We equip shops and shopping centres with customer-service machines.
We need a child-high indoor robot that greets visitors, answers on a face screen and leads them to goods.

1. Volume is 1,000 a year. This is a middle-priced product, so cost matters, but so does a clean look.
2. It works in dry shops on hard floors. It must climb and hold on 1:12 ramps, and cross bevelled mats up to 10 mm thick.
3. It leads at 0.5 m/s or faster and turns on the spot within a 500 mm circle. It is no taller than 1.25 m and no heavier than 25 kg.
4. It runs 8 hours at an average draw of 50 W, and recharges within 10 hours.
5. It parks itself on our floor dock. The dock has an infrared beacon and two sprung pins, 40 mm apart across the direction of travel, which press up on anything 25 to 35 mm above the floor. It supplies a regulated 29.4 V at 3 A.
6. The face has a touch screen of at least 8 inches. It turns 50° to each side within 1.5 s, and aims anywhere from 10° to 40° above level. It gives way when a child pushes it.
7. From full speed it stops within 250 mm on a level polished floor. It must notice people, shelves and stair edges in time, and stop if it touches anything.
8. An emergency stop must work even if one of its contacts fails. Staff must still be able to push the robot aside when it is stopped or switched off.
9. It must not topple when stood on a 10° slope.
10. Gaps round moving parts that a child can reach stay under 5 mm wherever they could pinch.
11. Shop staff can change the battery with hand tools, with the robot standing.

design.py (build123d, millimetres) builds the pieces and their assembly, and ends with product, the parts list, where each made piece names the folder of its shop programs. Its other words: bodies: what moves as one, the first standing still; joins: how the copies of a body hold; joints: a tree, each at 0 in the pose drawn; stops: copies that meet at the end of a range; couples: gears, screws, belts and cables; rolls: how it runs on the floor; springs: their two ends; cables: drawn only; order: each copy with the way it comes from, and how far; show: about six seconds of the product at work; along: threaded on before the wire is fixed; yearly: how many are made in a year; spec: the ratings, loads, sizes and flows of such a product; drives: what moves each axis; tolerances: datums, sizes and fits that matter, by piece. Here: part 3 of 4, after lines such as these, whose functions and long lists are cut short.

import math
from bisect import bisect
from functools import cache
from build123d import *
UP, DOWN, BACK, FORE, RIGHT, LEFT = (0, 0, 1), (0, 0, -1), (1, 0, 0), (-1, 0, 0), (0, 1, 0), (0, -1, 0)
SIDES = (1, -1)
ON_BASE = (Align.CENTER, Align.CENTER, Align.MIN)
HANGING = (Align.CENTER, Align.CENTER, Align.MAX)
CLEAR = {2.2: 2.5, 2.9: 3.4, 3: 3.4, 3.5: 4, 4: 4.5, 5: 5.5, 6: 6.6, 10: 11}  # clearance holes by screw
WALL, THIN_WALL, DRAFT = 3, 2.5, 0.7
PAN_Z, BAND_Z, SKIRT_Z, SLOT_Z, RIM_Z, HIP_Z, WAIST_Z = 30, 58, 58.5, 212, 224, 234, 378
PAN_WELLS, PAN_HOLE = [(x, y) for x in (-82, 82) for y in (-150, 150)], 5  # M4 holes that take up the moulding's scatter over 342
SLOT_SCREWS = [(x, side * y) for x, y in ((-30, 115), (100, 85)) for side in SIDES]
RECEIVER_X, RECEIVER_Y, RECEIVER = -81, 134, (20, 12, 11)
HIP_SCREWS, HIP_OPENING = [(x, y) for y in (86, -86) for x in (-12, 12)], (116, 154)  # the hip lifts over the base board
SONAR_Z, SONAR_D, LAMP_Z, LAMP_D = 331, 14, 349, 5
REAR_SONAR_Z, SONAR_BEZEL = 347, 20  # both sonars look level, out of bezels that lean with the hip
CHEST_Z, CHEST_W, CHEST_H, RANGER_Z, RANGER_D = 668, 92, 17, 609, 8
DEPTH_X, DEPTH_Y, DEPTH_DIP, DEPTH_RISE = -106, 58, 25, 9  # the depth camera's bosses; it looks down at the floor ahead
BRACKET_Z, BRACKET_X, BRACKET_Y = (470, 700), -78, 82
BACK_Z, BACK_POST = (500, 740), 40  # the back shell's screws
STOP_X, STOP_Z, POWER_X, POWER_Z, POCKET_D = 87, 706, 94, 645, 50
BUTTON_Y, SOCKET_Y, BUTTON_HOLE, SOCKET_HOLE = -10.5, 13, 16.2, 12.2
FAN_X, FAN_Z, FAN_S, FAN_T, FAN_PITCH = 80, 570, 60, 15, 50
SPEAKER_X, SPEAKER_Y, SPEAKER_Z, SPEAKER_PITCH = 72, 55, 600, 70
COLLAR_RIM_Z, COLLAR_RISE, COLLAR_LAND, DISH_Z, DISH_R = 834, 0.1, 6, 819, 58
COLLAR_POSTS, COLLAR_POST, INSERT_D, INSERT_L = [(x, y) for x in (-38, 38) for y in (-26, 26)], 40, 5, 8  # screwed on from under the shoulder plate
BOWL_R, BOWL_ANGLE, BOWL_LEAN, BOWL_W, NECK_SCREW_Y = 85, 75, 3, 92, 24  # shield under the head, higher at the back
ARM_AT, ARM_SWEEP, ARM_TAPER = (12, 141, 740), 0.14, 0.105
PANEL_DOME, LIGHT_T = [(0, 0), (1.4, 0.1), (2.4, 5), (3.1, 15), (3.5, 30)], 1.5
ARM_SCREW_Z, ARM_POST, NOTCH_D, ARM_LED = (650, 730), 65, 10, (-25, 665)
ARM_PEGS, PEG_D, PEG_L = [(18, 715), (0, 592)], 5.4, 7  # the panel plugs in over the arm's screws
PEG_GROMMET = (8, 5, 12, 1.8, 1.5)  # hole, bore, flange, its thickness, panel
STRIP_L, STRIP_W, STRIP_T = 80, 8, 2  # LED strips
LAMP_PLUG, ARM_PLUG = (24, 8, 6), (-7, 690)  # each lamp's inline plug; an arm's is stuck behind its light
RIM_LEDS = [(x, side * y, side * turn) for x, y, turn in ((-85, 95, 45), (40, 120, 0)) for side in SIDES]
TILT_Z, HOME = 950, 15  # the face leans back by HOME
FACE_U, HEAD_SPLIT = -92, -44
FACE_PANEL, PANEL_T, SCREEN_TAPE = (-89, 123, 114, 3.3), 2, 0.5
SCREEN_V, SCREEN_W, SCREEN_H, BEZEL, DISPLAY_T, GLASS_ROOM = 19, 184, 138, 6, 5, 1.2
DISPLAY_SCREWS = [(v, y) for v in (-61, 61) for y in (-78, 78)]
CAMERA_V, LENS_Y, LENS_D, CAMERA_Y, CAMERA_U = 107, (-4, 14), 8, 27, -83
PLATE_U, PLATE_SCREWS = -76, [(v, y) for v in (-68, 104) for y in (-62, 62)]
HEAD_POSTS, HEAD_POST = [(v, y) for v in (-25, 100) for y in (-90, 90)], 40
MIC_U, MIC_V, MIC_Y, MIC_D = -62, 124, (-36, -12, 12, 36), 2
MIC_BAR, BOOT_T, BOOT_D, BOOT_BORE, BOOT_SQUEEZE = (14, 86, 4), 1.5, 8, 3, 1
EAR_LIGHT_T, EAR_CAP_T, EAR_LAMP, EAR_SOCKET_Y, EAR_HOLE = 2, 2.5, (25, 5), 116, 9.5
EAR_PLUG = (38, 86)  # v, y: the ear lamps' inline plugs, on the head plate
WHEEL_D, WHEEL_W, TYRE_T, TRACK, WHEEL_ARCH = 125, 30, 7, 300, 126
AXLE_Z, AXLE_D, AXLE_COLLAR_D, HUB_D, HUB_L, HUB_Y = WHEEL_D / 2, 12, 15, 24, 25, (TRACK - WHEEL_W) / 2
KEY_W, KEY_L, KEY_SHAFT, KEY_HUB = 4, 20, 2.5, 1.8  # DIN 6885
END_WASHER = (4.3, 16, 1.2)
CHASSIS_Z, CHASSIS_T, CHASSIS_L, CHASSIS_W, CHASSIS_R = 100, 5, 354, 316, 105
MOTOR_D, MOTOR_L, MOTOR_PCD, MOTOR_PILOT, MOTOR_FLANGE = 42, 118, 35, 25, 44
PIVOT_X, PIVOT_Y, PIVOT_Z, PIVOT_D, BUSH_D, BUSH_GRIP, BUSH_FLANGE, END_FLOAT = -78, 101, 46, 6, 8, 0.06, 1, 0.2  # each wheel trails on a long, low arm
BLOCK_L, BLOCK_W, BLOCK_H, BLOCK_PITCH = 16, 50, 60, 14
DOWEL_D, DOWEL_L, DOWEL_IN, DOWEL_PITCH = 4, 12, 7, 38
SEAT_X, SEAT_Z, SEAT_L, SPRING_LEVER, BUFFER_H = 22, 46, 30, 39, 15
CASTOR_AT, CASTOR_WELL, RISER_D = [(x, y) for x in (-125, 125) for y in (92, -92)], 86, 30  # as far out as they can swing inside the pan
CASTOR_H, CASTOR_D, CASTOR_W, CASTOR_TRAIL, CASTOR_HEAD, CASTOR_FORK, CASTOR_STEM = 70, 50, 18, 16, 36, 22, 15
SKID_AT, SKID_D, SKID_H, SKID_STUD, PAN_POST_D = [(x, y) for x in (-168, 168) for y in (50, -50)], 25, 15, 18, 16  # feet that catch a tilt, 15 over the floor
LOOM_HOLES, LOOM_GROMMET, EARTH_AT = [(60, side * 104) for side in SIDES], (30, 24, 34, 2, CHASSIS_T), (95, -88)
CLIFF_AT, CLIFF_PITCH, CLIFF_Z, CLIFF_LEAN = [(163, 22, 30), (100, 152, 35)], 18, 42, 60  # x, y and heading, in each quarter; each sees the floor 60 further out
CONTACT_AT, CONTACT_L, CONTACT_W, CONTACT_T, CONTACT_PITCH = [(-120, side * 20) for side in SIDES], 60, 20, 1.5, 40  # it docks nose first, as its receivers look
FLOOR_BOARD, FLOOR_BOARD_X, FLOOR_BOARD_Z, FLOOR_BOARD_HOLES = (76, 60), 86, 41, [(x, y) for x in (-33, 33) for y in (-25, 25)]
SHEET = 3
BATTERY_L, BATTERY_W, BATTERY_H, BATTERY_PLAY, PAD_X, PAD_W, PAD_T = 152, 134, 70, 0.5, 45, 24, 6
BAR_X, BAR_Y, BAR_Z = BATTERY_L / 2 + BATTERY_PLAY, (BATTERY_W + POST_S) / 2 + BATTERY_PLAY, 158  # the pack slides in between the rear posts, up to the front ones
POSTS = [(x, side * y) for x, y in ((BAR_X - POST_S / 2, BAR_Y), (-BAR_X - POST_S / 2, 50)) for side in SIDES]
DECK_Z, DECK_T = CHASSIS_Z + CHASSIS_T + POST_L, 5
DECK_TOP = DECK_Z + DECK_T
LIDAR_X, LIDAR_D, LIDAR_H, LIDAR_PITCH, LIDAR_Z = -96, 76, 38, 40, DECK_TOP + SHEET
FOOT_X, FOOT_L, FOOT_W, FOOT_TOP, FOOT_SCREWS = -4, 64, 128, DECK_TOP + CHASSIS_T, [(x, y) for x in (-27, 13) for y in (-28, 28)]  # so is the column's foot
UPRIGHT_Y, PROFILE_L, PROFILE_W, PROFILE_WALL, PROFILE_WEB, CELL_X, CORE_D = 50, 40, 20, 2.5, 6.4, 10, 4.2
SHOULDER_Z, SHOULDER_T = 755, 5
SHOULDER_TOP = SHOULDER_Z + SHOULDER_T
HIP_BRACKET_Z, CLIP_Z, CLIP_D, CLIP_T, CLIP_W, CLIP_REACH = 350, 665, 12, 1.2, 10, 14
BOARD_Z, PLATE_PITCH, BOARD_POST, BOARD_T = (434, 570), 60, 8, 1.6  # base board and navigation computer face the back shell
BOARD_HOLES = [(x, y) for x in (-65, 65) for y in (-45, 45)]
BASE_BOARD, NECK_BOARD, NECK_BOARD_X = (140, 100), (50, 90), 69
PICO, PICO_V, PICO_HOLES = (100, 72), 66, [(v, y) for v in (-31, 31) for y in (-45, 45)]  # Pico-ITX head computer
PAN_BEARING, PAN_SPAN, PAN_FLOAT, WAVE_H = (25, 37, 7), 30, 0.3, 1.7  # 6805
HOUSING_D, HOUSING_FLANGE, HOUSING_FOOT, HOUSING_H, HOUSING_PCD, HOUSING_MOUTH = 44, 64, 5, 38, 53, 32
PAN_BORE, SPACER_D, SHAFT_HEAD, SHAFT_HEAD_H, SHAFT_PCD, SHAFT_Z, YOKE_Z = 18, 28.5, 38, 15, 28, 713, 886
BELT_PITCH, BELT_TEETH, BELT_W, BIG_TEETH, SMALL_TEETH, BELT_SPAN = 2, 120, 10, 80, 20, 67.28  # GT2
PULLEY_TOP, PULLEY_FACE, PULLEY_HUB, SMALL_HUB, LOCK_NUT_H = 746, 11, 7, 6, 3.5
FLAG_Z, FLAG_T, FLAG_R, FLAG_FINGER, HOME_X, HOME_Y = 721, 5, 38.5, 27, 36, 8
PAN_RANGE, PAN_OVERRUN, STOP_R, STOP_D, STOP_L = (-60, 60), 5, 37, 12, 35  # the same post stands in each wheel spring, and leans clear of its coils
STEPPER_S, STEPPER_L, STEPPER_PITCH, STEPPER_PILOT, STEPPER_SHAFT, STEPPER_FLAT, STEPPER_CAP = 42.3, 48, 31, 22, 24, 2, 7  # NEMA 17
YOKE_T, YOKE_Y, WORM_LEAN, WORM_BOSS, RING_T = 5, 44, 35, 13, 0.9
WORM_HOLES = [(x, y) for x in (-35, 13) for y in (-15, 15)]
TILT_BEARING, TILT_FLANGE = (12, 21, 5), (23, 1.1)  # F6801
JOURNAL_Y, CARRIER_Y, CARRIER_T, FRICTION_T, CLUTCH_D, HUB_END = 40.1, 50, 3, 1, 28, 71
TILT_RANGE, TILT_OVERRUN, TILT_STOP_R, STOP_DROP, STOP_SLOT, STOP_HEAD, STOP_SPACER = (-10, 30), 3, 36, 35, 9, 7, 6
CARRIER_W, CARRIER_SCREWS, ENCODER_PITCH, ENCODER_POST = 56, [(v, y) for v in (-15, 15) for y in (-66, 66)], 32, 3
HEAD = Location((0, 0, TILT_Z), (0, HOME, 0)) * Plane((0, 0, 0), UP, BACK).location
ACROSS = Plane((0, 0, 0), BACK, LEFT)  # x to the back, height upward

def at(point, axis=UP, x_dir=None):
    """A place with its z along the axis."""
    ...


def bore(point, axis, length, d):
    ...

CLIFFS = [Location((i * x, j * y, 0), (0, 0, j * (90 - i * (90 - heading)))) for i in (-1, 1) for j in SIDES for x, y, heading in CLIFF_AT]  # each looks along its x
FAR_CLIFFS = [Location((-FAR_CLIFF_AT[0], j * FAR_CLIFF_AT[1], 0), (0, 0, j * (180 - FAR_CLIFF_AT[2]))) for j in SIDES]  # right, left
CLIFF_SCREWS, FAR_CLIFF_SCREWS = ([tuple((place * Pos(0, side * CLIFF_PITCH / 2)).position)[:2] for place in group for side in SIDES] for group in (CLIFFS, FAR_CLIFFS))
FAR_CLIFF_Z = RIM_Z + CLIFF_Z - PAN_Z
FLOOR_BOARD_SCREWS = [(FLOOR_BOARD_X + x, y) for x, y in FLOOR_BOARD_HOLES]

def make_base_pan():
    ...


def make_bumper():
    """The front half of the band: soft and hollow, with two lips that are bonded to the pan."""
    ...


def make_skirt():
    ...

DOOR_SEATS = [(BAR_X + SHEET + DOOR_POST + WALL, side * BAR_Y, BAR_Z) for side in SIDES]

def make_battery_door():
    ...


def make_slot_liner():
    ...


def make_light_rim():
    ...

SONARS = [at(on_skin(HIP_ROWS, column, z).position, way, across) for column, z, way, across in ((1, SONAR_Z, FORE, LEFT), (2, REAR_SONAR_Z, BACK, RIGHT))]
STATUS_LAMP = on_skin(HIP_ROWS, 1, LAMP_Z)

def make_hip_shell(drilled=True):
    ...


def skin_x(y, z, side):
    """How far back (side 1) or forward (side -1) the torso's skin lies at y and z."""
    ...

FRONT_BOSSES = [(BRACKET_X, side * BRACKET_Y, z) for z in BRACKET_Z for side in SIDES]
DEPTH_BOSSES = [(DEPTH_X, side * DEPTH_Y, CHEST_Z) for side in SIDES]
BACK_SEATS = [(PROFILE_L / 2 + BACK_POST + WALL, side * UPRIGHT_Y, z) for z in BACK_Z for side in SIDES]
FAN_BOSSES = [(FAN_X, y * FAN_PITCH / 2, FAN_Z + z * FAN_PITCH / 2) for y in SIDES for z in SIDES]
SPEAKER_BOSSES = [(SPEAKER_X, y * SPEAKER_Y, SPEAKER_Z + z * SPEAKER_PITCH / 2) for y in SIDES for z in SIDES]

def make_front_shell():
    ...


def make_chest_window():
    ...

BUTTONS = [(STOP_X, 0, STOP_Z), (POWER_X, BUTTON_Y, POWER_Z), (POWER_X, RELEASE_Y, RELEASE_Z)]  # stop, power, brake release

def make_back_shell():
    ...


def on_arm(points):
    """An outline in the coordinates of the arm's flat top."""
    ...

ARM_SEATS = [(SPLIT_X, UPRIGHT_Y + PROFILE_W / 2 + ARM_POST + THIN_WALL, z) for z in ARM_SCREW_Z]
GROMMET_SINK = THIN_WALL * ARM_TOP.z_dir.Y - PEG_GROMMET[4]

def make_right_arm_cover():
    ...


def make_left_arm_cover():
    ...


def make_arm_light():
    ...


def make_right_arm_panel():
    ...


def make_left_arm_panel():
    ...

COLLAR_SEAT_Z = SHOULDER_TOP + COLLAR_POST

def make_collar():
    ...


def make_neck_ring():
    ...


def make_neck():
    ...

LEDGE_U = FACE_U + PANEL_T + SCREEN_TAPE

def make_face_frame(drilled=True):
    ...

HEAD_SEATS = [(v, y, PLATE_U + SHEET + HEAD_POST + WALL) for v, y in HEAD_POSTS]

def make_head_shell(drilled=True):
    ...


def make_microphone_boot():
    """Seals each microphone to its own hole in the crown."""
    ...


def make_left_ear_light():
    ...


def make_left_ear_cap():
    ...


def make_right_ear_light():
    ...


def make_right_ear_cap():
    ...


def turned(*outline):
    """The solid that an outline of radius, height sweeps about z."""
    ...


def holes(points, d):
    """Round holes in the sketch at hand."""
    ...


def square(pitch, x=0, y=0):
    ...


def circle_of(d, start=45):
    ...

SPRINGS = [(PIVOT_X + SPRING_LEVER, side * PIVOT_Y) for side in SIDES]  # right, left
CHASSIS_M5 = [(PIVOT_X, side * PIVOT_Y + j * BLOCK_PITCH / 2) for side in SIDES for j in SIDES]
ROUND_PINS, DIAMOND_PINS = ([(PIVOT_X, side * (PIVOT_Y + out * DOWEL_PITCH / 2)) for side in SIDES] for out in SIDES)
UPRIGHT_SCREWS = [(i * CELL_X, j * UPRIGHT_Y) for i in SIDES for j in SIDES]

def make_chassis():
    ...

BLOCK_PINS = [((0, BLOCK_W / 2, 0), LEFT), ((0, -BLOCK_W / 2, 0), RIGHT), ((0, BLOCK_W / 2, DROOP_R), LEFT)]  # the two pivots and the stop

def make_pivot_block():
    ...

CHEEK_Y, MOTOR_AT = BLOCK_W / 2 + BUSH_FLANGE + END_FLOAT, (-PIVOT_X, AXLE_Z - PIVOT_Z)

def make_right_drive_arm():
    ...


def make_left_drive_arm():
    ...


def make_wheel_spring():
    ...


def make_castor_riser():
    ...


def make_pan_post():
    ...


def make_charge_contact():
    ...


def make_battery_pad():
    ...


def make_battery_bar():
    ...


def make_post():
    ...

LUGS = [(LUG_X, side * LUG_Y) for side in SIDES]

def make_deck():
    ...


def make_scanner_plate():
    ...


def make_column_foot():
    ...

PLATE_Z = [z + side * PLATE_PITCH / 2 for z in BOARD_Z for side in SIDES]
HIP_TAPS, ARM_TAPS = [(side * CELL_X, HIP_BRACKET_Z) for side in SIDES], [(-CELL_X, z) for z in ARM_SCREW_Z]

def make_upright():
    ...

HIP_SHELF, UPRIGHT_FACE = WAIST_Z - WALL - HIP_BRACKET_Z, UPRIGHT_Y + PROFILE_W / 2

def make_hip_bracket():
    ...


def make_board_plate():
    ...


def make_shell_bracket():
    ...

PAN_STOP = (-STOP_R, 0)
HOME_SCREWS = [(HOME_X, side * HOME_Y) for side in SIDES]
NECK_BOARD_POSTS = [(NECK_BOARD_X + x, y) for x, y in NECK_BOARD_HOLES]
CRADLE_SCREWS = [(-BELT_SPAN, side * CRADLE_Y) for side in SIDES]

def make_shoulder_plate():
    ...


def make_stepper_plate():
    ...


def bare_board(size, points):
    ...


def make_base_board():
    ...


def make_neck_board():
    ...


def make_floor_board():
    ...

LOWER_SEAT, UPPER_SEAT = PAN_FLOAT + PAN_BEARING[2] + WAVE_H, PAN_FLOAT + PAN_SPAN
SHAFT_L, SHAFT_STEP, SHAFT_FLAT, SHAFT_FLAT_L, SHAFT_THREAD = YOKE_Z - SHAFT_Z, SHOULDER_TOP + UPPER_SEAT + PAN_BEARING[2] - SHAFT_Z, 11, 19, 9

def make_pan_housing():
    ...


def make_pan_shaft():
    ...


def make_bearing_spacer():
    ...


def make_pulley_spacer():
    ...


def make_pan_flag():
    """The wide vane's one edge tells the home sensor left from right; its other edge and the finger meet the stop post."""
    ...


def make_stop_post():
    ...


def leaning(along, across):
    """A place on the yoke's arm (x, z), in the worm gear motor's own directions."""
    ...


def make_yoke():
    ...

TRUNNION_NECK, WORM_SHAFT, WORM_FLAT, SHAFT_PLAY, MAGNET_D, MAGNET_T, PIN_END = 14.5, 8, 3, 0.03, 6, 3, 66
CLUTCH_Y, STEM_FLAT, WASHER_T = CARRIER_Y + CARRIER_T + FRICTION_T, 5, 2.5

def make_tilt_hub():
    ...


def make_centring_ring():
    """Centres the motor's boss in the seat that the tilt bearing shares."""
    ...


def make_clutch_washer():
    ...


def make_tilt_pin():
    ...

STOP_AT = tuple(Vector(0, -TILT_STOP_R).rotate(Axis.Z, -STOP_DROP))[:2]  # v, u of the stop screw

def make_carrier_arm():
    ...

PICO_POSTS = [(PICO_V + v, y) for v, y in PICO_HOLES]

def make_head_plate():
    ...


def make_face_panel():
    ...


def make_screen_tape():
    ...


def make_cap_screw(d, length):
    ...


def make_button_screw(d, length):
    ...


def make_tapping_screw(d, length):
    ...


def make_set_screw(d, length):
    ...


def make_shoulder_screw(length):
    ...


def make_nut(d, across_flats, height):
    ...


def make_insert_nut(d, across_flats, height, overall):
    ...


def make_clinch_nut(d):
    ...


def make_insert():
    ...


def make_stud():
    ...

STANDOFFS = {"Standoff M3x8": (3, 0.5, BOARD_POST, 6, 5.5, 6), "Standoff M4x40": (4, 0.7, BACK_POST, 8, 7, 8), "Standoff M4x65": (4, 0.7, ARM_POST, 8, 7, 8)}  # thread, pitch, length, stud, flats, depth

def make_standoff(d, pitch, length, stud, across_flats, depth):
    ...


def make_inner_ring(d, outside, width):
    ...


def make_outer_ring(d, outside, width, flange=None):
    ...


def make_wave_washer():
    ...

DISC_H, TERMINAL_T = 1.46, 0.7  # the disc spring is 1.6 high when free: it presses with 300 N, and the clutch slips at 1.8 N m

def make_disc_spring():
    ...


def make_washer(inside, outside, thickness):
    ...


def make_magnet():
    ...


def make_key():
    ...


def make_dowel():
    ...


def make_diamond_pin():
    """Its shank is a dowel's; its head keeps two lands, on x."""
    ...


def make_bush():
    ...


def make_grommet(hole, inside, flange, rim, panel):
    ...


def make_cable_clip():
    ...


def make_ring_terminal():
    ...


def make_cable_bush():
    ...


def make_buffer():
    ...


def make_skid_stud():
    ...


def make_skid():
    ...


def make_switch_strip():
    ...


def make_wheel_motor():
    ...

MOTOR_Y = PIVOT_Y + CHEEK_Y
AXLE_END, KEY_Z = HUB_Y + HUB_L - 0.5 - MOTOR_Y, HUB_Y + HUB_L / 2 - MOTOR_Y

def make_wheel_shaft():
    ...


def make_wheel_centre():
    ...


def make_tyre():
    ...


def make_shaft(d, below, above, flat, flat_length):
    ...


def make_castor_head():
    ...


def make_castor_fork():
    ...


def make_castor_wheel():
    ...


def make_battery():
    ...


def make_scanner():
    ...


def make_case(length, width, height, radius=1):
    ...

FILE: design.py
def make_lamp_plug():
    length, width, height = LAMP_PLUG
    with BuildPart() as pair:  # socket, the plug in it, and its latch
        with Locations((-length / 2, 0, 0)):
            Box(0.6 * length, width, height - 1.5, align=(Align.MIN, Align.CENTER, Align.MIN))
        with Locations((0, 0, 0.5)):
            Box(length, width - 2, height - 2.5, align=ON_BASE)
        with Locations((length / 8, 0, height - 2)):
            Box(length / 2, 3, 2, align=ON_BASE)
    return pair.part

def make_computer(size, points):
    length, width = size
    with BuildPart() as computer:
        add(bare_board(size, points))
        with Locations((0, 0, BOARD_T)):  # heat sink and sockets
            Box(length / 2, width / 2, 3, align=ON_BASE)
            with GridLocations(length / 16, 0, 8, 1):
                Box(1.2, width / 2, 14, align=ON_BASE)
            with GridLocations(17, width - 16, 3, 2):
                Box(14, 14, 9, align=ON_BASE)
    return computer.part


def make_cliff_sensor():
    drop = CLIFF_Z - PAN_Z - 1
    with BuildPart() as sensor:
        with BuildSketch():
            RectangleRounded(8, CLIFF_PITCH + 7, 2)
            holes([(0, side * CLIFF_PITCH / 2) for side in SIDES], CLEAR[2.2])
        extrude(amount=BOARD_T)
        with BuildSketch(ACROSS):  # its window looks out and down
            Polygon((-3, 0), (-3, -drop), (5 - 7 / math.tan(math.radians(CLIFF_LEAN)), -drop), (5, 7 - drop), (5, 0), align=None)
        extrude(amount=4, both=True)
    return sensor.part


def make_sonar():
    skin = Plane.XY.rotated((-SONAR_BEZEL, 0, 0))
    with BuildPart() as sonar:
        Cylinder(SONAR_D / 2 + 1.5, 16)
        split(bisect_by=skin.offset(0.3), keep=Keep.TOP)
        add(bore((0, 0, -14), UP, 22, SONAR_D))
        split(bisect_by=skin.offset(1.2), keep=Keep.BOTTOM)
        add(bore((0, 0, -1), UP, 9, SONAR_D - 3), mode=Mode.SUBTRACT)
    return sonar.part


def make_barrel_sensor(d, length, flange):
    with BuildPart() as sensor:
        add(turned((0, -length), (d / 2 - 0.5, -length), (d / 2, 0.5 - length), (d / 2, 0.2), (flange / 2, 0.2), (flange / 2 - 0.3, 1), (d / 2 - 1.5, 1), (d / 2 - 1.5, 0.6), (0, 0.6)))
    return sensor.part


def make_led():
    with BuildPart() as led:
        Cylinder(2.9, 1, align=ON_BASE)
        Cylinder(LAMP_D / 2, 8.6, align=ON_BASE)
        fillet(led.edges().group_by(Axis.Z)[-1], 2.4)
        with GridLocations(2.5, 0, 2, 1):
            Box(0.5, 0.5, 4, align=HANGING)
    return led.part


DEPTH_BODY = Location((0, -DEPTH_RISE, 3), (-DEPTH_DIP, 0, 0))


def make_depth_camera():
    with BuildPart() as camera:
        with BuildSketch():
            RectangleRounded(2 * DEPTH_Y + 10, 12, 3)
            holes([(side * DEPTH_Y, 0) for side in SIDES], CLEAR[2.9])
        extrude(amount=-SHEET)
        with Locations(DEPTH_BODY):
            Box(80, 20, 20)
            with Locations((0, 0, 10)), GridLocations(26, 0, 3, 1):
                Cylinder(4, 1.5, align=ON_BASE)
    return camera.part


def make_face_camera():
    with BuildPart() as camera:
        with BuildSketch():
            RectangleRounded(12, 2 * CAMERA_Y + 7, 2)
            holes([(0, side * CAMERA_Y) for side in SIDES], CLEAR[2.2])
        extrude(amount=1.5)
        with Locations(*[(0, y) for y in LENS_Y]):
            Cylinder(LENS_D / 2, CAMERA_U - FACE_U - 0.5, align=HANGING)
    return camera.part


def make_microphones():
    with BuildPart() as bar:
        Box(*MIC_BAR, align=ON_BASE)
        add([bore((0, y, MIC_BAR[2]), DOWN, 1.5, 1.5) for y in MIC_Y], mode=Mode.SUBTRACT)
    return bar.part


DISPLAY_BACK = PLATE_U - LEDGE_U


def make_display():
    with BuildPart() as display:
        add(make_case(SCREEN_H + 2 * BEZEL, SCREEN_W + 2 * BEZEL, DISPLAY_T, 2))
        with BuildSketch():  # touch glass
            RectangleRounded(SCREEN_H, SCREEN_W, 1)
        extrude(amount=FACE_U - LEDGE_U)
        add([bore((v, y, DISPLAY_T), UP, DISPLAY_BACK - DISPLAY_T, 6) for v, y in DISPLAY_SCREWS])
        add([bore((v, y, DISPLAY_BACK), DOWN, 7, 3) for v, y in DISPLAY_SCREWS], mode=Mode.SUBTRACT)
    return display.part


def make_speaker():
    with BuildPart() as speaker:
        with BuildSketch():
            RectangleRounded(40, SPEAKER_PITCH - 10, 4)
        extrude(amount=-22)
        with BuildSketch():
            RectangleRounded(12, SPEAKER_PITCH + 10, 4)
            holes([(0, side * SPEAKER_PITCH / 2) for side in SIDES], CLEAR[2.9])
        extrude(amount=-SHEET)
        add(turned((0, 0), (17, 0), (6, -6), (0, -4.5)), mode=Mode.SUBTRACT)
    return speaker.part


def make_fan():
    with BuildPart() as fan:
        with BuildSketch():
            RectangleRounded(FAN_S, FAN_S, 4)
            holes([(0, 0)], FAN_S - 3)
            holes(square(FAN_PITCH), 4.3)
        extrude(amount=-FAN_T)
        Cylinder(14.5, FAN_T - 0.5, align=HANGING)
        with PolarLocations(21.5, 3):
            Box(16, 3.8, 2.4, align=HANGING)
        with Locations((0, 0, -8.7)), PolarLocations(20, 7):
            Box(13.5, 14, 1, rotation=(40, 0, 0))
    return fan.part


def make_stop_button():
    with BuildPart() as button:
        add(turned((0, -28), (7.5, -28), (7.5, -9.5), (8, -9.5), (8, 0), (10, 0), (10, 5), (6.5, 5), (6.5, 13), (15, 13), (15, 20), (13, 24.5), (8, 27), (0, 27)))
        with Locations((0, 0, -28)), GridLocations(6, 6, 2, 2):
            Box(2.8, 0.5, 6, align=HANGING)
    return button.part


def make_panel_part(d, flange, depth, mouth, tags):
    """A round switch or socket with a threaded neck and solder tags."""
    with BuildPart() as part:
        add(turned((0, -depth), (d / 2, -depth), (d / 2, 0), (flange / 2, 0), (flange / 2 - 0.6, 2), (mouth / 2, 2), (mouth / 2, 1.2), (0, 1.2)))
        with Locations((0, 0, -depth)), GridLocations(d / tags, 0, tags, 1):
            Box(0.5, 2.8, 7, align=HANGING)
    return part.part


def make_stepper():
    with BuildPart() as stepper:
        Box(STEPPER_S, STEPPER_S, STEPPER_L, align=HANGING)
        chamfer(stepper.edges().filter_by(Axis.Z), 4.5)
        Cylinder(STEPPER_PILOT / 2, 2, align=ON_BASE)
        add(bore((0, 0, -STEPPER_L), DOWN, STEPPER_CAP, STEPPER_S - 6))  # the encoder's cap
        add([bore((0, 0, 2), DOWN, 9, 5.2), *(bore((x, y, 0), DOWN, 4.5, 3) for x, y in square(STEPPER_PITCH))], mode=Mode.SUBTRACT)
    return stepper.part


def pitch_radius(teeth):
    return teeth * BELT_PITCH / (2 * math.pi)


def make_pulley(teeth, inside, hub, hub_l, screw):
    tip = pitch_radius(teeth) - 0.254
    tooth = [(tip, -0.68), (tip - 0.76, -0.45), (tip - 0.76, 0.45), (tip, 0.68)]
    with BuildPart() as pulley:
        Cylinder(hub / 2, hub_l, align=ON_BASE)
        with Locations((0, 0, hub_l), (0, 0, hub_l + 1 + PULLEY_FACE)):
            Cylinder(tip + 2.2, 1, align=ON_BASE)
        with BuildSketch(Plane.XY.offset(hub_l + 1)):
            Polygon(*(Vector(r, 0).rotate(Axis.Z, math.degrees(s / pitch_radius(teeth)) + 360 * k / teeth) for k in range(teeth) for r, s in tooth), align=None)
        extrude(amount=PULLEY_FACE)
        add([bore((0, 0, 0), UP, 30, inside), bore((0, 0, hub_l / 2), RIGHT, hub, screw)], mode=Mode.SUBTRACT)
    return pulley.part


def make_belt():
    big, small = pitch_radius(BIG_TEETH), pitch_radius(SMALL_TEETH)
    lean = math.asin((big - small) / BELT_SPAN)

    def outline(out):
        a, b = (big + out) * Vector(-math.sin(lean), math.cos(lean)), Vector(-BELT_SPAN, 0) + (small + out) * Vector(-math.sin(lean), math.cos(lean))
        c, d = Vector(b.X, -b.Y), Vector(a.X, -a.Y)
        return Wire([Edge.make_line(a, b), Edge.make_three_point_arc(b, (-BELT_SPAN - small - out, 0), c), Edge.make_line(c, d), Edge.make_three_point_arc(d, (big + out, 0), a)])

    with BuildPart() as belt:  # drawn to its tooth roots
        extrude(Face(outline(0.5), [outline(-0.254)]), amount=BELT_W, dir=UP)
    return belt.part


def make_home_sensor():
    with BuildPart() as sensor:
        Box(12, 2 * HOME_Y + 8, 8, align=HANGING)
        Box(8, 10, SHOULDER_Z - FLAG_Z - FLAG_T - 2, align=HANGING)
        add([bore((0, side * HOME_Y, 0), DOWN, 6, 3) for side in SIDES], mode=Mode.SUBTRACT)
    return sensor.part


def make_worm_motor():
    with BuildPart() as motor:
        with BuildSketch():
            with Locations((-11, 0)):
                RectangleRounded(58, 40, 3)
        extrude(amount=-33)
        Cylinder(WORM_BOSS / 2, 1, align=ON_BASE)
        add([bore((-40, 0, -16.5), FORE, 52, 31.5), bore((-92, 0, -16.5), FORE, 2.4, 12.6)])
        with Locations((-96, 0, -16.5)), GridLocations(0, 21, 1, 2):
            Box(8, 0.5, 2.8)
        add([bore((0, 0, 1), DOWN, 31, WORM_SHAFT + 0.1), *(bore((x, y, 0), DOWN, 6, 4) for x, y in WORM_HOLES)], mode=Mode.SUBTRACT)
    return motor.part


def make_encoder():
    with BuildPart() as encoder:
        with Locations((0, 0, ENCODER_POST)):
            Box(ENCODER_PITCH + 8, 18, BOARD_T, align=ON_BASE)
            Box(5, 4, 2.5, align=HANGING)
        with GridLocations(ENCODER_PITCH, 0, 2, 1):
            Cylinder(3, ENCODER_POST, align=ON_BASE)
            Cylinder(1.5, ENCODER_POST + BOARD_T, align=ON_BASE, mode=Mode.SUBTRACT)
    return encoder.part


# Places. A part's z points the way it comes from.

DRIVES = [at((0, 0, AXLE_Z), (0, side, 0), (-side, 0, 0)) for side in SIDES]  # right, left
SWINGS = [Pos(PIVOT_X, side * PIVOT_Y, PIVOT_Z) for side in SIDES]
CASTORS = [Pos(x, y, CASTOR_H) for x, y in CASTOR_AT]  # front right, front left, rear right, rear left
HALVES = [Rot(0, 0, turn) for turn in (0, 180)]  # front, rear
PLATES = [at((PROFILE_L / 2, 0, z), BACK, RIGHT) for z in BOARD_Z]
ARMS = [at((ARM_AT[0], side * ARM_AT[1], ARM_AT[2]), (ARM_SWEEP, side, -ARM_TAPER), (1, -side * ARM_SWEEP, 0)) for side in SIDES]  # right, left
TILT, STEPPER = Pos(0, 0, TILT_Z), at((-BELT_SPAN, 0, SHOULDER_Z), DOWN, BACK)
TRUNNIONS = [at((0, 0, TILT_Z), (0, side, 0), (leaning(1, 0)[0], 0, leaning(1, 0)[1])) for side in SIDES]  # right, left
CHASSIS_TOP, WORM_Y, CARD = CHASSIS_Z + CHASSIS_T, YOKE_Y - YOKE_T, SHEET + BOARD_POST
DEPTH_CAMERA = at((DEPTH_X, 0, CHEST_Z), FORE, RIGHT)
PAN_BEARINGS = [Pos(0, 0, SHOULDER_TOP + z) for z in (PAN_FLOAT, UPPER_SEAT)]
BIG_PULLEY, SMALL_PULLEY = Pos(0, 0, FLAG_Z + FLAG_T), STEPPER * Pos(0, 0, SHOULDER_Z - PULLEY_TOP - SMALL_HUB)
ARM_STRIP = on_arm([ARM_LED])[0]
ARM_PLUGS = [arm * at((x, side * y, 0), DOWN, (0, side, 0)) for arm, side in zip(ARMS, SIDES) for x, y in on_arm([ARM_PLUG])]  # right, left
EAR_PLUGS = [HEAD * at((EAR_PLUG[0], side * EAR_PLUG[1], PLATE_U + SHEET), UP, FORE) for side in SIDES]  # left, right


def spots(points, z, axis=UP, frames=(Location(),)):
    return [frame * at((x, y, z), axis, BACK) for frame in frames for x, y in points]


def facing(points, axis, shift=0):
    return [at(Vector(point) + Vector(axis) * shift, axis) for point in points]


def on_edges(side, heights, out=0):
    """Places on the uprights' rear (1) or front (-1) edges."""
    return [at((side * (PROFILE_L / 2 + out), y * UPRIGHT_Y, z), (side, 0, 0), UP) for z in heights for y in SIDES]


def on_flanks(points, out=0):
    return [at((x, side * (UPRIGHT_FACE + out), z), (0, side, 0), UP) for side in SIDES for x, z in points]


CLIPS = [at((PROFILE_L / 2, side * UPRIGHT_Y, CLIP_Z), BACK, (0, -side, 0)) for side in SIDES]
TILT_STOP = HEAD * at((STOP_AT[0], CARRIER_Y, STOP_AT[1]), RIGHT)  # on the left carrier arm
MIDDLE = [(0, 0)]
CONTACT_STUDS = [(x + side * CONTACT_PITCH / 2, y) for x, y in CONTACT_AT for side in SIDES]
FITTINGS = {  # job: piece, places. Screws in the running gear and the joints go in with thread locker
    "motor": ("Button screw M4x12", spots(circle_of(MOTOR_PCD), MOTOR_Y + CHASSIS_T, UP, DRIVES)),
    "wheel": ("Button screw M4x8", spots(MIDDLE, HUB_Y + HUB_L + END_WASHER[2], UP, DRIVES)),
    "block": ("Cap screw M5x65", spots(CHASSIS_M5, CHASSIS_Z - BLOCK_H, DOWN)),
    "dowel": ("Dowel", spots(ROUND_PINS, CHASSIS_Z - DOWEL_IN)),
    "diamond pin": ("Diamond pin", spots(DIAMOND_PINS, CHASSIS_Z - DOWEL_IN)),  # pressed in with its lands square to the line between the two pins
    "bush": ("Bush", [swing * at((0, side * CHEEK_Y, 0), (0, -side, 0)) for swing in SWINGS for side in SIDES]),
    "pivot": ("Pivot screw", [swing * Rot(0, 0, turn) * at(point, -Vector(way)) for swing, turn in zip(SWINGS, (0, 180)) for point, way in BLOCK_PINS]),
    "bump post": ("Button screw M5x16", spots(SPRINGS, SEAT_Z - CHASSIS_T, DOWN)),
    "riser": ("Cap screw M10x16", spots(CASTOR_AT, CHASSIS_TOP)),
    "pan post": ("Button screw M6x16", spots(SKID_AT, CHASSIS_TOP)),
    "loom grommet": ("Loom grommet", spots(LOOM_HOLES, CHASSIS_TOP) + spots(LOOM_HOLES, DECK_TOP)),
    "earth": ("Button screw M4x8", spots([EARTH_AT], CHASSIS_TOP + TERMINAL_T)),
    "door post": ("Standoff M4x65", facing([(BAR_X + SHEET, y, z) for _, y, z in DOOR_SEATS], BACK)),
    "door": ("Button screw M4x8", facing(DOOR_SEATS, BACK)),
    "post foot": ("Cap screw M6x16", spots(POSTS, CHASSIS_Z, DOWN)),
    "post top": ("Cap screw M6x16", spots(POSTS, DECK_TOP)),
    "upright foot": ("Button screw M5x16", spots(UPRIGHT_SCREWS, DECK_TOP, DOWN)),
    "foot nut": ("Clinch nut M5", spots(FOOT_SCREWS, DECK_Z, DOWN)),
    "foot": ("Cap screw M5x12", spots(FOOT_SCREWS, FOOT_TOP)),
    "upright top": ("Cap screw M5x16", spots(UPRIGHT_SCREWS, SHOULDER_TOP)),
    "scanner": ("Button screw M3x8", spots(square(LIDAR_PITCH, LIDAR_X), DECK_TOP, DOWN)),
    "scanner plate": ("Button screw M4x8", spots(LUGS, LIDAR_Z)),
    "slot": ("Cap screw M4x40", spots(SLOT_SCREWS, RIM_Z + WALL)),
    "clip": ("Button screw M4x10", on_edges(1, [CLIP_Z], 2 * CLIP_T)),
    "plate": ("Button screw M4x10", on_edges(1, PLATE_Z, SHEET)),
    "board post": ("Standoff M3x8", spots(BOARD_HOLES, SHEET, UP, PLATES)),
    "board": ("Button screw M3x6", spots(BOARD_HOLES, CARD + BOARD_T, UP, PLATES)),
    "hip nut": ("Clinch nut", spots(HIP_SCREWS, WAIST_Z - WALL - SHEET, DOWN)),
    "hip bracket": ("Button screw M4x10", on_flanks(HIP_TAPS, SHEET)),
    "hip": ("Button screw M4x10", spots(HIP_SCREWS, WAIST_Z)),
    "cliff": ("Tapping screw 2.2x6.5", spots(CLIFF_SCREWS, CLIFF_Z + BOARD_T)),
    "far cliff": ("Tapping screw 2.2x6.5", spots(FAR_CLIFF_SCREWS, FAR_CLIFF_Z + BOARD_T)),
    "floor board": ("Tapping screw 2.9x9.5", spots(FLOOR_BOARD_SCREWS, FLOOR_BOARD_Z + BOARD_T)),
    "contact stud": ("Stud", spots(CONTACT_STUDS, PAN_Z - CONTACT_T)),
    "contact nut": ("Nut M3", spots(CONTACT_STUDS, PAN_Z + WALL)),
    "base pan": ("Button screw M4x8", spots(PAN_WELLS, CHASSIS_Z - WALL, DOWN)),
    "bracket": ("Button screw M4x10", on_edges(-1, BRACKET_Z, SHEET)),
    "front shell": ("Tapping screw 3.5x13", facing(FRONT_BOSSES, BACK, SHEET)),
    "depth camera": ("Tapping screw 2.9x9.5", facing(DEPTH_BOSSES, BACK, SHEET)),
    "back post": ("Standoff M4x40", on_edges(1, BACK_Z)),
    "back shell": ("Button screw M4x8", facing(BACK_SEATS, BACK)),
    "fan": ("Tapping screw 3.5x22", facing(FAN_BOSSES, FORE, FAN_T)),
    "speaker": ("Tapping screw 2.9x9.5", facing(SPEAKER_BOSSES, FORE, SHEET)),
    "button nut": ("Panel nut M16", facing(BUTTONS, FORE, WALL)),
    "socket nut": ("Panel nut M12", facing([(POWER_X, SOCKET_Y, POWER_Z)], FORE, WALL)),
    "arm post": ("Standoff M4x65", on_flanks(ARM_TAPS)),
    "peg grommet": ("Peg grommet", [arm * Pos(x, side * y, -GROMMET_SINK) for arm, side in zip(ARMS, SIDES) for x, y in on_arm(ARM_PEGS)]),
    "arm": ("Button screw M4x8", [at((x, side * y, z), (0, side, 0)) for side in SIDES for x, y, z in ARM_SEATS]),
    "housing": ("Cap screw M4x10", spots(circle_of(HOUSING_PCD, 0), SHOULDER_TOP + HOUSING_FOOT)),
    "big pulley": ("Set screw M4x6", [BIG_PULLEY * at((0, SHAFT_FLAT + 6, PULLEY_HUB / 2), RIGHT)]),
    "small pulley": ("Set screw M3x5", [SMALL_PULLEY * at((0, STEPPER_FLAT + 5, SMALL_HUB / 2), RIGHT)]),
    "stepper": ("Button screw M3x6", spots(square(STEPPER_PITCH, -BELT_SPAN), SHOULDER_Z - SHEET, DOWN)),
    "stepper plate": ("Button screw M4x8", spots(CRADLE_SCREWS, SHOULDER_Z - SHEET, DOWN)),
    "home sensor": ("Button screw M3x10", spots(HOME_SCREWS, SHOULDER_TOP)),
    "pan stop": ("Cap screw M5x16", spots([PAN_STOP], SHOULDER_TOP)),
    "neck board post": ("Standoff M3x8", spots(NECK_BOARD_POSTS, SHOULDER_TOP + BOARD_POST, DOWN)),
    "neck board nut": ("Nut M3", spots(NECK_BOARD_POSTS, SHOULDER_TOP + BOARD_POST + BOARD_T)),
    "neck board": ("Button screw M3x10", spots(NECK_BOARD_POSTS, SHOULDER_Z, DOWN)),
    "collar insert": ("Insert", spots(COLLAR_POSTS, COLLAR_SEAT_Z, DOWN)),
    "collar post": ("Standoff M4x40", spots(COLLAR_POSTS, COLLAR_SEAT_Z, DOWN)),
    "collar": ("Button screw M4x12", spots(COLLAR_POSTS, SHOULDER_Z, DOWN)),
    "neck": ("Tapping screw 2.9x13", spots([(0, side * NECK_SCREW_Y) for side in SIDES], YOKE_Z + YOKE_T)),
    "yoke": ("Cap screw M4x12", spots(circle_of(SHAFT_PCD), YOKE_Z + YOKE_T)),
    "cable bush": ("Cable bush", [at((0, 0, SHAFT_Z), DOWN), at((0, 0, YOKE_Z + YOKE_T))]),
    "worm": ("Button screw M4x10", spots(WORM_HOLES, YOKE_Y, UP, TRUNNIONS[:1])),
    "encoder": ("Button screw M3x10", facing([(side * ENCODER_PITCH / 2, -YOKE_Y, TILT_Z) for side in SIDES], LEFT)),
    "tilt stop": ("Cap screw M4x16", [TILT_STOP * at((0, 0, -STOP_SPACER), DOWN)]),
    "tilt stop nut": ("Nut M4", [TILT_STOP * Pos(0, 0, CARRIER_T)]),
    "trunnion": ("Nut M12", [place * Pos(0, 0, y + jam) for jam in (0, 6) for place, y in zip(TRUNNIONS, (CLUTCH_Y + WASHER_T + DISC_H, CARRIER_Y + CARRIER_T))]),
    "head plate nut": ("Clinch nut", spots(CARRIER_SCREWS + HEAD_POSTS, PLATE_U, DOWN, [HEAD])),
    "carrier": ("Button screw M4x10", spots(CARRIER_SCREWS, PLATE_U + SHEET + CARRIER_T, UP, [HEAD])),
    "face camera": ("Tapping screw 2.2x6.5", spots([(CAMERA_V, side * CAMERA_Y) for side in SIDES], CAMERA_U + 1.5, UP, [HEAD])),
    "display": ("Button screw M3x8", spots([(SCREEN_V + v, y) for v, y in DISPLAY_SCREWS], PLATE_U + SHEET, UP, [HEAD])),
    "head plate": ("Tapping screw 2.9x9.5", spots(PLATE_SCREWS, PLATE_U + SHEET, UP, [HEAD])),
    "computer post": ("Standoff M3x8", spots(PICO_POSTS, PLATE_U + SHEET, UP, [HEAD])),
    "computer": ("Button screw M3x6", spots(PICO_POSTS, PLATE_U + CARD + BOARD_T, UP, [HEAD])),
    "head post": ("Standoff M4x40", spots(HEAD_POSTS, PLATE_U + SHEET, UP, [HEAD])),
    "head shell": ("Button screw M4x8", [HEAD * Pos(seat) for seat in HEAD_SEATS]),
}


def places(piece):
    return [place for name, group in FITTINGS.values() if name == piece for place in group]


if __name__ == "__main__":
    pivot_block, wheel_spring, castor_riser, pan_post, stop_post = make_pivot_block(), make_wheel_spring(), make_castor_riser(), make_pan_post(), make_stop_post()
    bumper, post, upright, board_plate = make_bumper(), make_post(), make_upright(), make_board_plate()
    shell_bracket, charge_contact, arm_light, carrier_arm = make_shell_bracket(), make_charge_contact(), make_arm_light(), make_carrier_arm()
    battery_pad, hip_bracket = make_battery_pad(), make_hip_bracket()
    wheel_motor, wheel_shaft, key, wheel_centre, tyre = make_wheel_motor(), make_wheel_shaft(), make_key(), make_wheel_centre(), make_tyre()
    buffer, skid, skid_stud, switch_strip = make_buffer(), make_skid(), make_skid_stud(), make_switch_strip()
    pan_inner, pan_outer = make_inner_ring(*PAN_BEARING), make_outer_ring(*PAN_BEARING)
    tilt_inner, tilt_outer = make_inner_ring(*TILT_BEARING), make_outer_ring(*TILT_BEARING, TILT_FLANGE)
    end_washer, friction_washer = make_washer(*END_WASHER), make_washer(12.3, CLUTCH_D, FRICTION_T)
    castor_head, castor_fork, castor_wheel = make_castor_head(), make_castor_fork(), make_castor_wheel()
    cliff_sensor, sonar, receiver = make_cliff_sensor(), make_sonar(), make_case(*RECEIVER)
    led, led_strip, speaker = make_led(), make_case(STRIP_L, STRIP_W, STRIP_T), make_speaker()
    push_button, lamp_plug, insert = make_panel_part(16, 18, 26, 12, 2), make_lamp_plug(), make_insert()
    dowel, diamond_pin = make_dowel(), make_diamond_pin()
    button_m3x6, button_m3x8, button_m3x10 = make_button_screw(3, 6), make_button_screw(3, 8), make_button_screw(3, 10)
    button_m4x8, button_m4x10, button_m4x12, button_m5x16 = make_button_screw(4, 8), make_button_screw(4, 10), make_button_screw(4, 12), make_button_screw(5, 16)
    button_m6x16, cap_m4x10, cap_m4x12, cap_m4x40 = make_button_screw(6, 16), make_cap_screw(4, 10), make_cap_screw(4, 12), make_cap_screw(4, 40)
    cap_m5x12, cap_m5x16, cap_m5x65, cap_m6x16, cap_m10x16 = make_cap_screw(5, 12), make_cap_screw(5, 16), make_cap_screw(5, 65), make_cap_screw(6, 16), make_cap_screw(10, 16)
    tapping_2x6, tapping_3x9, tapping_3x13 = make_tapping_screw(2.2, 6.5), make_tapping_screw(2.9, 9.5), make_tapping_screw(2.9, 13)
    tapping_4x13, tapping_4x22 = make_tapping_screw(3.5, 13), make_tapping_screw(3.5, 22)
    standoff_8, standoff_40, standoff_65 = (make_standoff(*sizes) for sizes in STANDOFFS.values())
    clinch_nut, clinch_nut_m5, stud, nut_m3 = make_clinch_nut(4), make_clinch_nut(5), make_stud(), make_insert_nut(3, 5.5, 2.4, 4)
    nut_m12, panel_nut, lock_nut = make_nut(12, 18, 6), make_nut(16, 19, 2.5), make_nut(PAN_BEARING[0], 30, LOCK_NUT_H)
    bush, cable_bush, pivot_screw = make_bush(), make_cable_bush(), make_shoulder_screw(10)
    loom_grommet, peg_grommet, cable_clip = make_grommet(*LOOM_GROMMET), make_grommet(*PEG_GROMMET), make_cable_clip()
    assembly = Compound(children=[
        Pos(0, 0, CHASSIS_Z) * make_chassis(),  # Chassis-1
        *[swing * half_turn * pivot_block for swing, half_turn in zip(SWINGS, HALVES)],  # Pivot block
        SWINGS[0] * make_right_drive_arm(),  # Right drive arm-1
        SWINGS[1] * make_left_drive_arm(),  # Left drive arm-1
        *[Pos(x, y, SEAT_Z) * wheel_spring for x, y in SPRINGS],  # Wheel spring
        *[at((x, y, CHASSIS_Z), DOWN) * buffer for x, y in SPRINGS],  # Buffer
        *[drive * Pos(0, 0, MOTOR_Y) * wheel_motor for drive in DRIVES],  # Wheel motor
        *[drive * Pos(0, 0, MOTOR_Y) * wheel_shaft for drive in DRIVES],  # Wheel motor shaft

        *[drive * at((AXLE_D / 2 - KEY_SHAFT, 0, MOTOR_Y + KEY_Z), BACK, UP) * key for drive in DRIVES],  # Key
        *[drive * Pos(0, 0, TRACK / 2) * wheel_centre for drive in DRIVES],  # Wheel centre
        *[drive * Pos(0, 0, TRACK / 2) * tyre for drive in DRIVES],  # Tyre
        *[drive * Pos(0, 0, HUB_Y + HUB_L) * end_washer for drive in DRIVES],  # End washer
        *[place * castor_riser for place in CASTORS],  # Castor riser
        *[place * castor_head for place in CASTORS],  # Castor head
        *[place * castor_fork for place in CASTORS],  # Castor fork
        *[place * castor_wheel for place in CASTORS],  # Castor wheel
        *[Pos(x, y, PAN_Z + WALL) * pan_post for x, y in SKID_AT],  # Pan post
        *[Pos(x, y, PAN_Z) * skid_stud for x, y in SKID_AT],  # Skid stud
        *[Pos(x, y, PAN_Z) * skid for x, y in SKID_AT],  # Skid
        *[Pos(side * PAD_X, 0, z) * battery_pad for z in (CHASSIS_TOP, DECK_Z - PAD_T) for side in SIDES],  # Battery pad
        Pos(0, 0, CHASSIS_TOP + PAD_T) * make_battery(),  # Battery-1
        at((BAR_X, 0, BAR_Z), BACK, RIGHT) * make_battery_bar(),  # Battery bar-1
        at((*EARTH_AT, CHASSIS_TOP), UP, LEFT) * make_ring_terminal(),  # Earth terminal-1
        *[Pos(x, y, CHASSIS_TOP) * post for x, y in POSTS],  # Post
        Pos(0, 0, DECK_Z) * make_deck(),  # Deck-1
        Pos(LIDAR_X, 0, DECK_TOP) * make_scanner_plate(),  # Scanner plate-1
        Pos(LIDAR_X, 0, LIDAR_Z) * make_scanner(),  # Scanner-1
        Pos(0, 0, DECK_TOP) * make_column_foot(),  # Column foot-1
        *[Pos(0, side * UPRIGHT_Y, FOOT_TOP) * upright for side in SIDES],  # Upright
        make_base_pan(),  # Base pan-1
        *[half_turn * bumper for half_turn in HALVES],  # Bumper
        *[half_turn * switch_strip for half_turn in HALVES],  # Switch strip
        *[place * Pos(0, 0, z) * cliff_sensor for group, z in ((CLIFFS, CLIFF_Z), (FAR_CLIFFS, FAR_CLIFF_Z)) for place in group],  # Cliff sensor
        Pos(FLOOR_BOARD_X, 0, FLOOR_BOARD_Z) * make_floor_board(),  # Floor board-1
        *[Pos(x, y, PAN_Z - CONTACT_T) * charge_contact for x, y in CONTACT_AT],  # Charge contact
        make_skirt(),  # Skirt-1
        make_battery_door(),  # Battery door-1
        make_slot_liner(),  # Slot liner-1
        *[Pos(RECEIVER_X, side * RECEIVER_Y, SLOT_Z) * receiver for side in SIDES],  # Dock receiver
        make_light_rim(),  # Light rim-1
        *[Location((x, y, RIM_Z + WALL), (0, 0, turn)) * led_strip for x, y, turn in RIM_LEDS],  # Rim strip
        *[place * board_plate for place in PLATES],  # Board plate
        PLATES[0] * Pos(0, 0, CARD) * make_base_board(),  # Base board-1
        PLATES[1] * Pos(0, 0, CARD) * make_computer(BASE_BOARD, BOARD_HOLES),  # Navigation computer-1
        *[place * cable_clip for place in CLIPS],  # Cable clip
        *[at((0, side * UPRIGHT_FACE, HIP_BRACKET_Z), UP, (side, 0, 0)) * hip_bracket for side in SIDES],  # Hip bracket
        make_hip_shell(),  # Hip shell-1
        *[place * sonar for place in SONARS],  # Sonar
        STATUS_LAMP * Pos(0, 0, -7.6) * led,  # Status lamp-1
        *[Pos(-PROFILE_L / 2, 0, z) * shell_bracket for z in BRACKET_Z],  # Shell bracket
        make_front_shell(),  # Front shell-1
        make_chest_window(),  # Chest window-1
        DEPTH_CAMERA * make_depth_camera(),  # Depth camera-1
        at((skin_x(0, RANGER_Z, -1), 0, RANGER_Z), FORE) * make_barrel_sensor(RANGER_D, 14, RANGER_D + 2),  # Range sensor-1
        make_back_shell(),  # Back shell-1
        at(BUTTONS[0], BACK, RIGHT) * make_stop_button(),  # Stop button-1
        at(BUTTONS[1], BACK, RIGHT) * push_button,  # Power button-1
        at(BUTTONS[2], BACK, RIGHT) * push_button,  # Brake release button-1
        at((POWER_X, SOCKET_Y, POWER_Z), BACK, RIGHT) * make_panel_part(12, 14, 14, 6, 3),  # Charge socket-1
        at((FAN_X, 0, FAN_Z), BACK, RIGHT) * make_fan(),  # Fan-1
        *[at((SPEAKER_X, side * SPEAKER_Y, SPEAKER_Z), BACK, RIGHT) * speaker for side in SIDES],  # Speaker
        make_right_arm_cover(),  # Right arm cover-1
        make_left_arm_cover(),  # Left arm cover-1
        ARMS[0] * arm_light,  # Arm light-1
        ARMS[1] * Location((0, 0, LIGHT_T), (180, 0, 0)) * arm_light,  # Arm light-2
        *[arm * Location((ARM_STRIP[0], side * ARM_STRIP[1], -STRIP_T), (0, 0, 90)) * led_strip for arm, side in zip(ARMS, SIDES)],  # Arm strip
        ARMS[0] * Pos(0, 0, LIGHT_T) * make_right_arm_panel(),  # Right arm panel-1
        ARMS[1] * Pos(0, 0, LIGHT_T) * make_left_arm_panel(),  # Left arm panel-1
        Pos(0, 0, SHOULDER_Z) * make_shoulder_plate(),  # Shoulder plate-1
        Pos(0, 0, SHOULDER_TOP) * make_pan_housing(),  # Pan housing-1
        *[place * pan_inner for place in PAN_BEARINGS],  # Pan bearing inner ring
        *[place * pan_outer for place in PAN_BEARINGS],  # Pan bearing outer ring
        PAN_BEARINGS[0] * Pos(0, 0, PAN_BEARING[2]) * make_bearing_spacer(),  # Bearing spacer-1
        PAN_BEARINGS[0] * Pos(0, 0, PAN_BEARING[2]) * make_wave_washer(),  # Wave washer-1
        Pos(0, 0, SHAFT_Z) * make_pan_shaft(),  # Pan shaft-1
        Pos(0, 0, PULLEY_TOP) * make_pulley_spacer(),  # Pulley spacer-1
        BIG_PULLEY * make_pulley(BIG_TEETH, PAN_BEARING[0], 38, PULLEY_HUB, 4),  # Big pulley-1
        Pos(0, 0, FLAG_Z) * make_pan_flag(),  # Pan flag-1
        *[at((0, 0, FLAG_Z - jam), DOWN) * lock_nut for jam in (0, LOCK_NUT_H)],  # Lock nut
        *[place * stop_post for place in (*spots(SPRINGS, SEAT_Z + STOP_L, DOWN), Pos(*PAN_STOP, SHOULDER_Z - STOP_L))],  # Stop post
        STEPPER * make_stepper_plate(),  # Stepper plate-1
        STEPPER * make_stepper(),  # Stepper-1
        STEPPER * Rot(0, 0, 90) * make_shaft(5, 6.8, STEPPER_SHAFT, STEPPER_FLAT, 20),  # Stepper shaft-1
        SMALL_PULLEY * make_pulley(SMALL_TEETH, 5, 16, SMALL_HUB, 3),  # Small pulley-1
        Pos(0, 0, PULLEY_TOP - 1 - (PULLEY_FACE + BELT_W) / 2) * make_belt(),  # Belt-1
        Pos(HOME_X, 0, SHOULDER_Z) * make_home_sensor(),  # Home sensor-1
        Pos(NECK_BOARD_X, 0, SHOULDER_TOP + BOARD_POST) * make_neck_board(),  # Neck board-1
        make_collar(),  # Collar-1
        Pos(0, 0, DISH_Z) * make_neck_ring(),  # Neck ring-1
        TILT * make_neck(),  # Neck-1
        TILT * make_yoke(),  # Yoke-1
        TRUNNIONS[0] * Pos(0, 0, WORM_Y) * make_worm_motor(),  # Tilt motor-1
        TRUNNIONS[0] * Pos(0, 0, WORM_Y) * make_shaft(WORM_SHAFT, 29.9, 15, WORM_FLAT, 12),  # Tilt motor shaft-1
        TRUNNIONS[0] * Pos(0, 0, WORM_Y) * make_centring_ring(),  # Centring ring-1
        *[place * Pos(0, 0, JOURNAL_Y) * tilt_inner for place in TRUNNIONS],  # Tilt bearing inner ring
        *[place * Pos(0, 0, JOURNAL_Y) * tilt_outer for place in TRUNNIONS],  # Tilt bearing outer ring
        TRUNNIONS[0] * Pos(0, 0, JOURNAL_Y) * make_tilt_hub(),  # Tilt hub-1
        TRUNNIONS[1] * Pos(0, 0, JOURNAL_Y) * make_tilt_pin(),  # Tilt pin-1
        TRUNNIONS[1] * Pos(0, 0, JOURNAL_Y) * make_magnet(),  # Magnet-1
        at((0, YOKE_T - YOKE_Y, TILT_Z), RIGHT, BACK) * make_encoder(),  # Encoder-1
        *[TRUNNIONS[0] * Pos(0, 0, y - FRICTION_T) * friction_washer for y in (CARRIER_Y, CLUTCH_Y)],  # Friction washer
        TRUNNIONS[0] * Pos(0, 0, CLUTCH_Y) * make_clutch_washer(),  # Clutch washer-1
        TRUNNIONS[0] * Pos(0, 0, CLUTCH_Y + WASHER_T) * make_disc_spring(),  # Disc spring-1
        *[HEAD * Rot(0, 0, turn) * carrier_arm for turn in (180, 0)],  # Carrier arm
        TILT_STOP * Pos(0, 0, -STOP_SPACER) * make_washer(4.3, 8, STOP_SPACER),  # Stop spacer-1
        HEAD * make_head_plate(),  # Head plate-1
        HEAD * Location((PICO_V, 0, PLATE_U + CARD), (0, 0, 90)) * make_computer(PICO, [(y, v) for v, y in PICO_HOLES]),  # Head computer-1
        HEAD * at((MIC_V, 0, MIC_U), BACK, UP) * make_microphones(),  # Microphones-1
        HEAD * make_microphone_boot(),  # Microphone boot-1
        HEAD * make_face_frame(),  # Face frame-1
        HEAD * Pos(CAMERA_V, 0, CAMERA_U) * make_face_camera(),  # Face camera-1
        HEAD * Pos(SCREEN_V, 0, LEDGE_U) * make_display(),  # Display-1
        HEAD * Pos(0, 0, FACE_U + PANEL_T) * make_screen_tape(),  # Screen tape-1
        HEAD * Pos(0, 0, FACE_U) * make_face_panel(),  # Face panel-1
        HEAD * make_head_shell(),  # Head shell-1
        HEAD * make_left_ear_light(),  # Left ear light-1
        HEAD * make_right_ear_light(),  # Right ear light-1
        HEAD * make_left_ear_cap(),  # Left ear cap-1
        HEAD * make_right_ear_cap(),  # Right ear cap-1
        *[HEAD * at((EAR_LAMP[0], side * (EAR_SOCKET_Y - 1), EAR_LAMP[1]), (0, side, 0)) * led for side in SIDES],  # Ear lamp
        *[place * lamp_plug for place in ARM_PLUGS + EAR_PLUGS],  # Lamp plug
        *[place * button_m3x6 for place in places("Button screw M3x6")],  # Button screw M3x6
        *[place * button_m3x8 for place in places("Button screw M3x8")],  # Button screw M3x8
        *[place * button_m3x10 for place in places("Button screw M3x10")],  # Button screw M3x10
        *[place * button_m4x8 for place in places("Button screw M4x8")],  # Button screw M4x8
        *[place * button_m4x10 for place in places("Button screw M4x10")],  # Button screw M4x10
        *[place * button_m4x12 for place in places("Button screw M4x12")],  # Button screw M4x12
        *[place * button_m5x16 for place in places("Button screw M5x16")],  # Button screw M5x16
        *[place * button_m6x16 for place in places("Button screw M6x16")],  # Button screw M6x16
        *[place * cap_m4x10 for place in places("Cap screw M4x10")],  # Cap screw M4x10
        *[place * cap_m4x12 for place in places("Cap screw M4x12")],  # Cap screw M4x12
        *[place * make_cap_screw(4, 16) for place in places("Cap screw M4x16")],  # Cap screw M4x16
        *[place * cap_m4x40 for place in places("Cap screw M4x40")],  # Cap screw M4x40
        *[place * cap_m5x12 for place in places("Cap screw M5x12")],  # Cap screw M5x12
        *[place * cap_m5x16 for place in places("Cap screw M5x16")],  # Cap screw M5x16
        *[place * cap_m5x65 for place in places("Cap screw M5x65")],  # Cap screw M5x65
        *[place * cap_m6x16 for place in places("Cap screw M6x16")],  # Cap screw M6x16
        *[place * cap_m10x16 for place in places("Cap screw M10x16")],  # Cap screw M10x16
        *[place * tapping_2x6 for place in places("Tapping screw 2.2x6.5")],  # Tapping screw 2.2x6.5
        *[place * tapping_3x9 for place in places("Tapping screw 2.9x9.5")],  # Tapping screw 2.9x9.5
        *[place * tapping_3x13 for place in places("Tapping screw 2.9x13")],  # Tapping screw 2.9x13
        *[place * tapping_4x13 for place in places("Tapping screw 3.5x13")],  # Tapping screw 3.5x13
        *[place * tapping_4x22 for place in places("Tapping screw 3.5x22")],  # Tapping screw 3.5x22
        *[place * make_set_screw(3, 5) for place in places("Set screw M3x5")],  # Set screw M3x5
        *[place * make_set_screw(4, 6) for place in places("Set screw M4x6")],  # Set screw M4x6
        *[place * pivot_screw for place in places("Pivot screw")],  # Pivot screw
        *[place * standoff_8 for place in places("Standoff M3x8")],  # Standoff M3x8
        *[place * standoff_40 for place in places("Standoff M4x40")],  # Standoff M4x40
        *[place * standoff_65 for place in places("Standoff M4x65")],  # Standoff M4x65
        *[place * clinch_nut for place in places("Clinch nut")],  # Clinch nut
        *[place * clinch_nut_m5 for place in places("Clinch nut M5")],  # Clinch nut M5
        *[place * insert for place in places("Insert")],  # Insert
        *[place * dowel for place in places("Dowel")],  # Dowel
        *[place * diamond_pin for place in places("Diamond pin")],  # Diamond pin
        *[place * stud for place in places("Stud")],  # Stud
        *[place * nut_m3 for place in places("Nut M3")],  # Nut M3
        *[place * make_insert_nut(4, 7, 3.2, 5) for place in places("Nut M4")],  # Nut M4
        *[place * nut_m12 for place in places("Nut M12")],  # Nut M12
        *[place * panel_nut for place in places("Panel nut M16")],  # Panel nut M16
        *[place * make_nut(12, 14, 2) for place in places("Panel nut M12")],  # Panel nut M12
        *[place * bush for place in places("Bush")],  # Bush
        *[place * cable_bush for place in places("Cable bush")],  # Cable bush
        *[place * loom_grommet for place in places("Loom grommet")],  # Loom grommet
        *[place * peg_grommet for place in places("Peg grommet")],  # Peg grommet
    ])
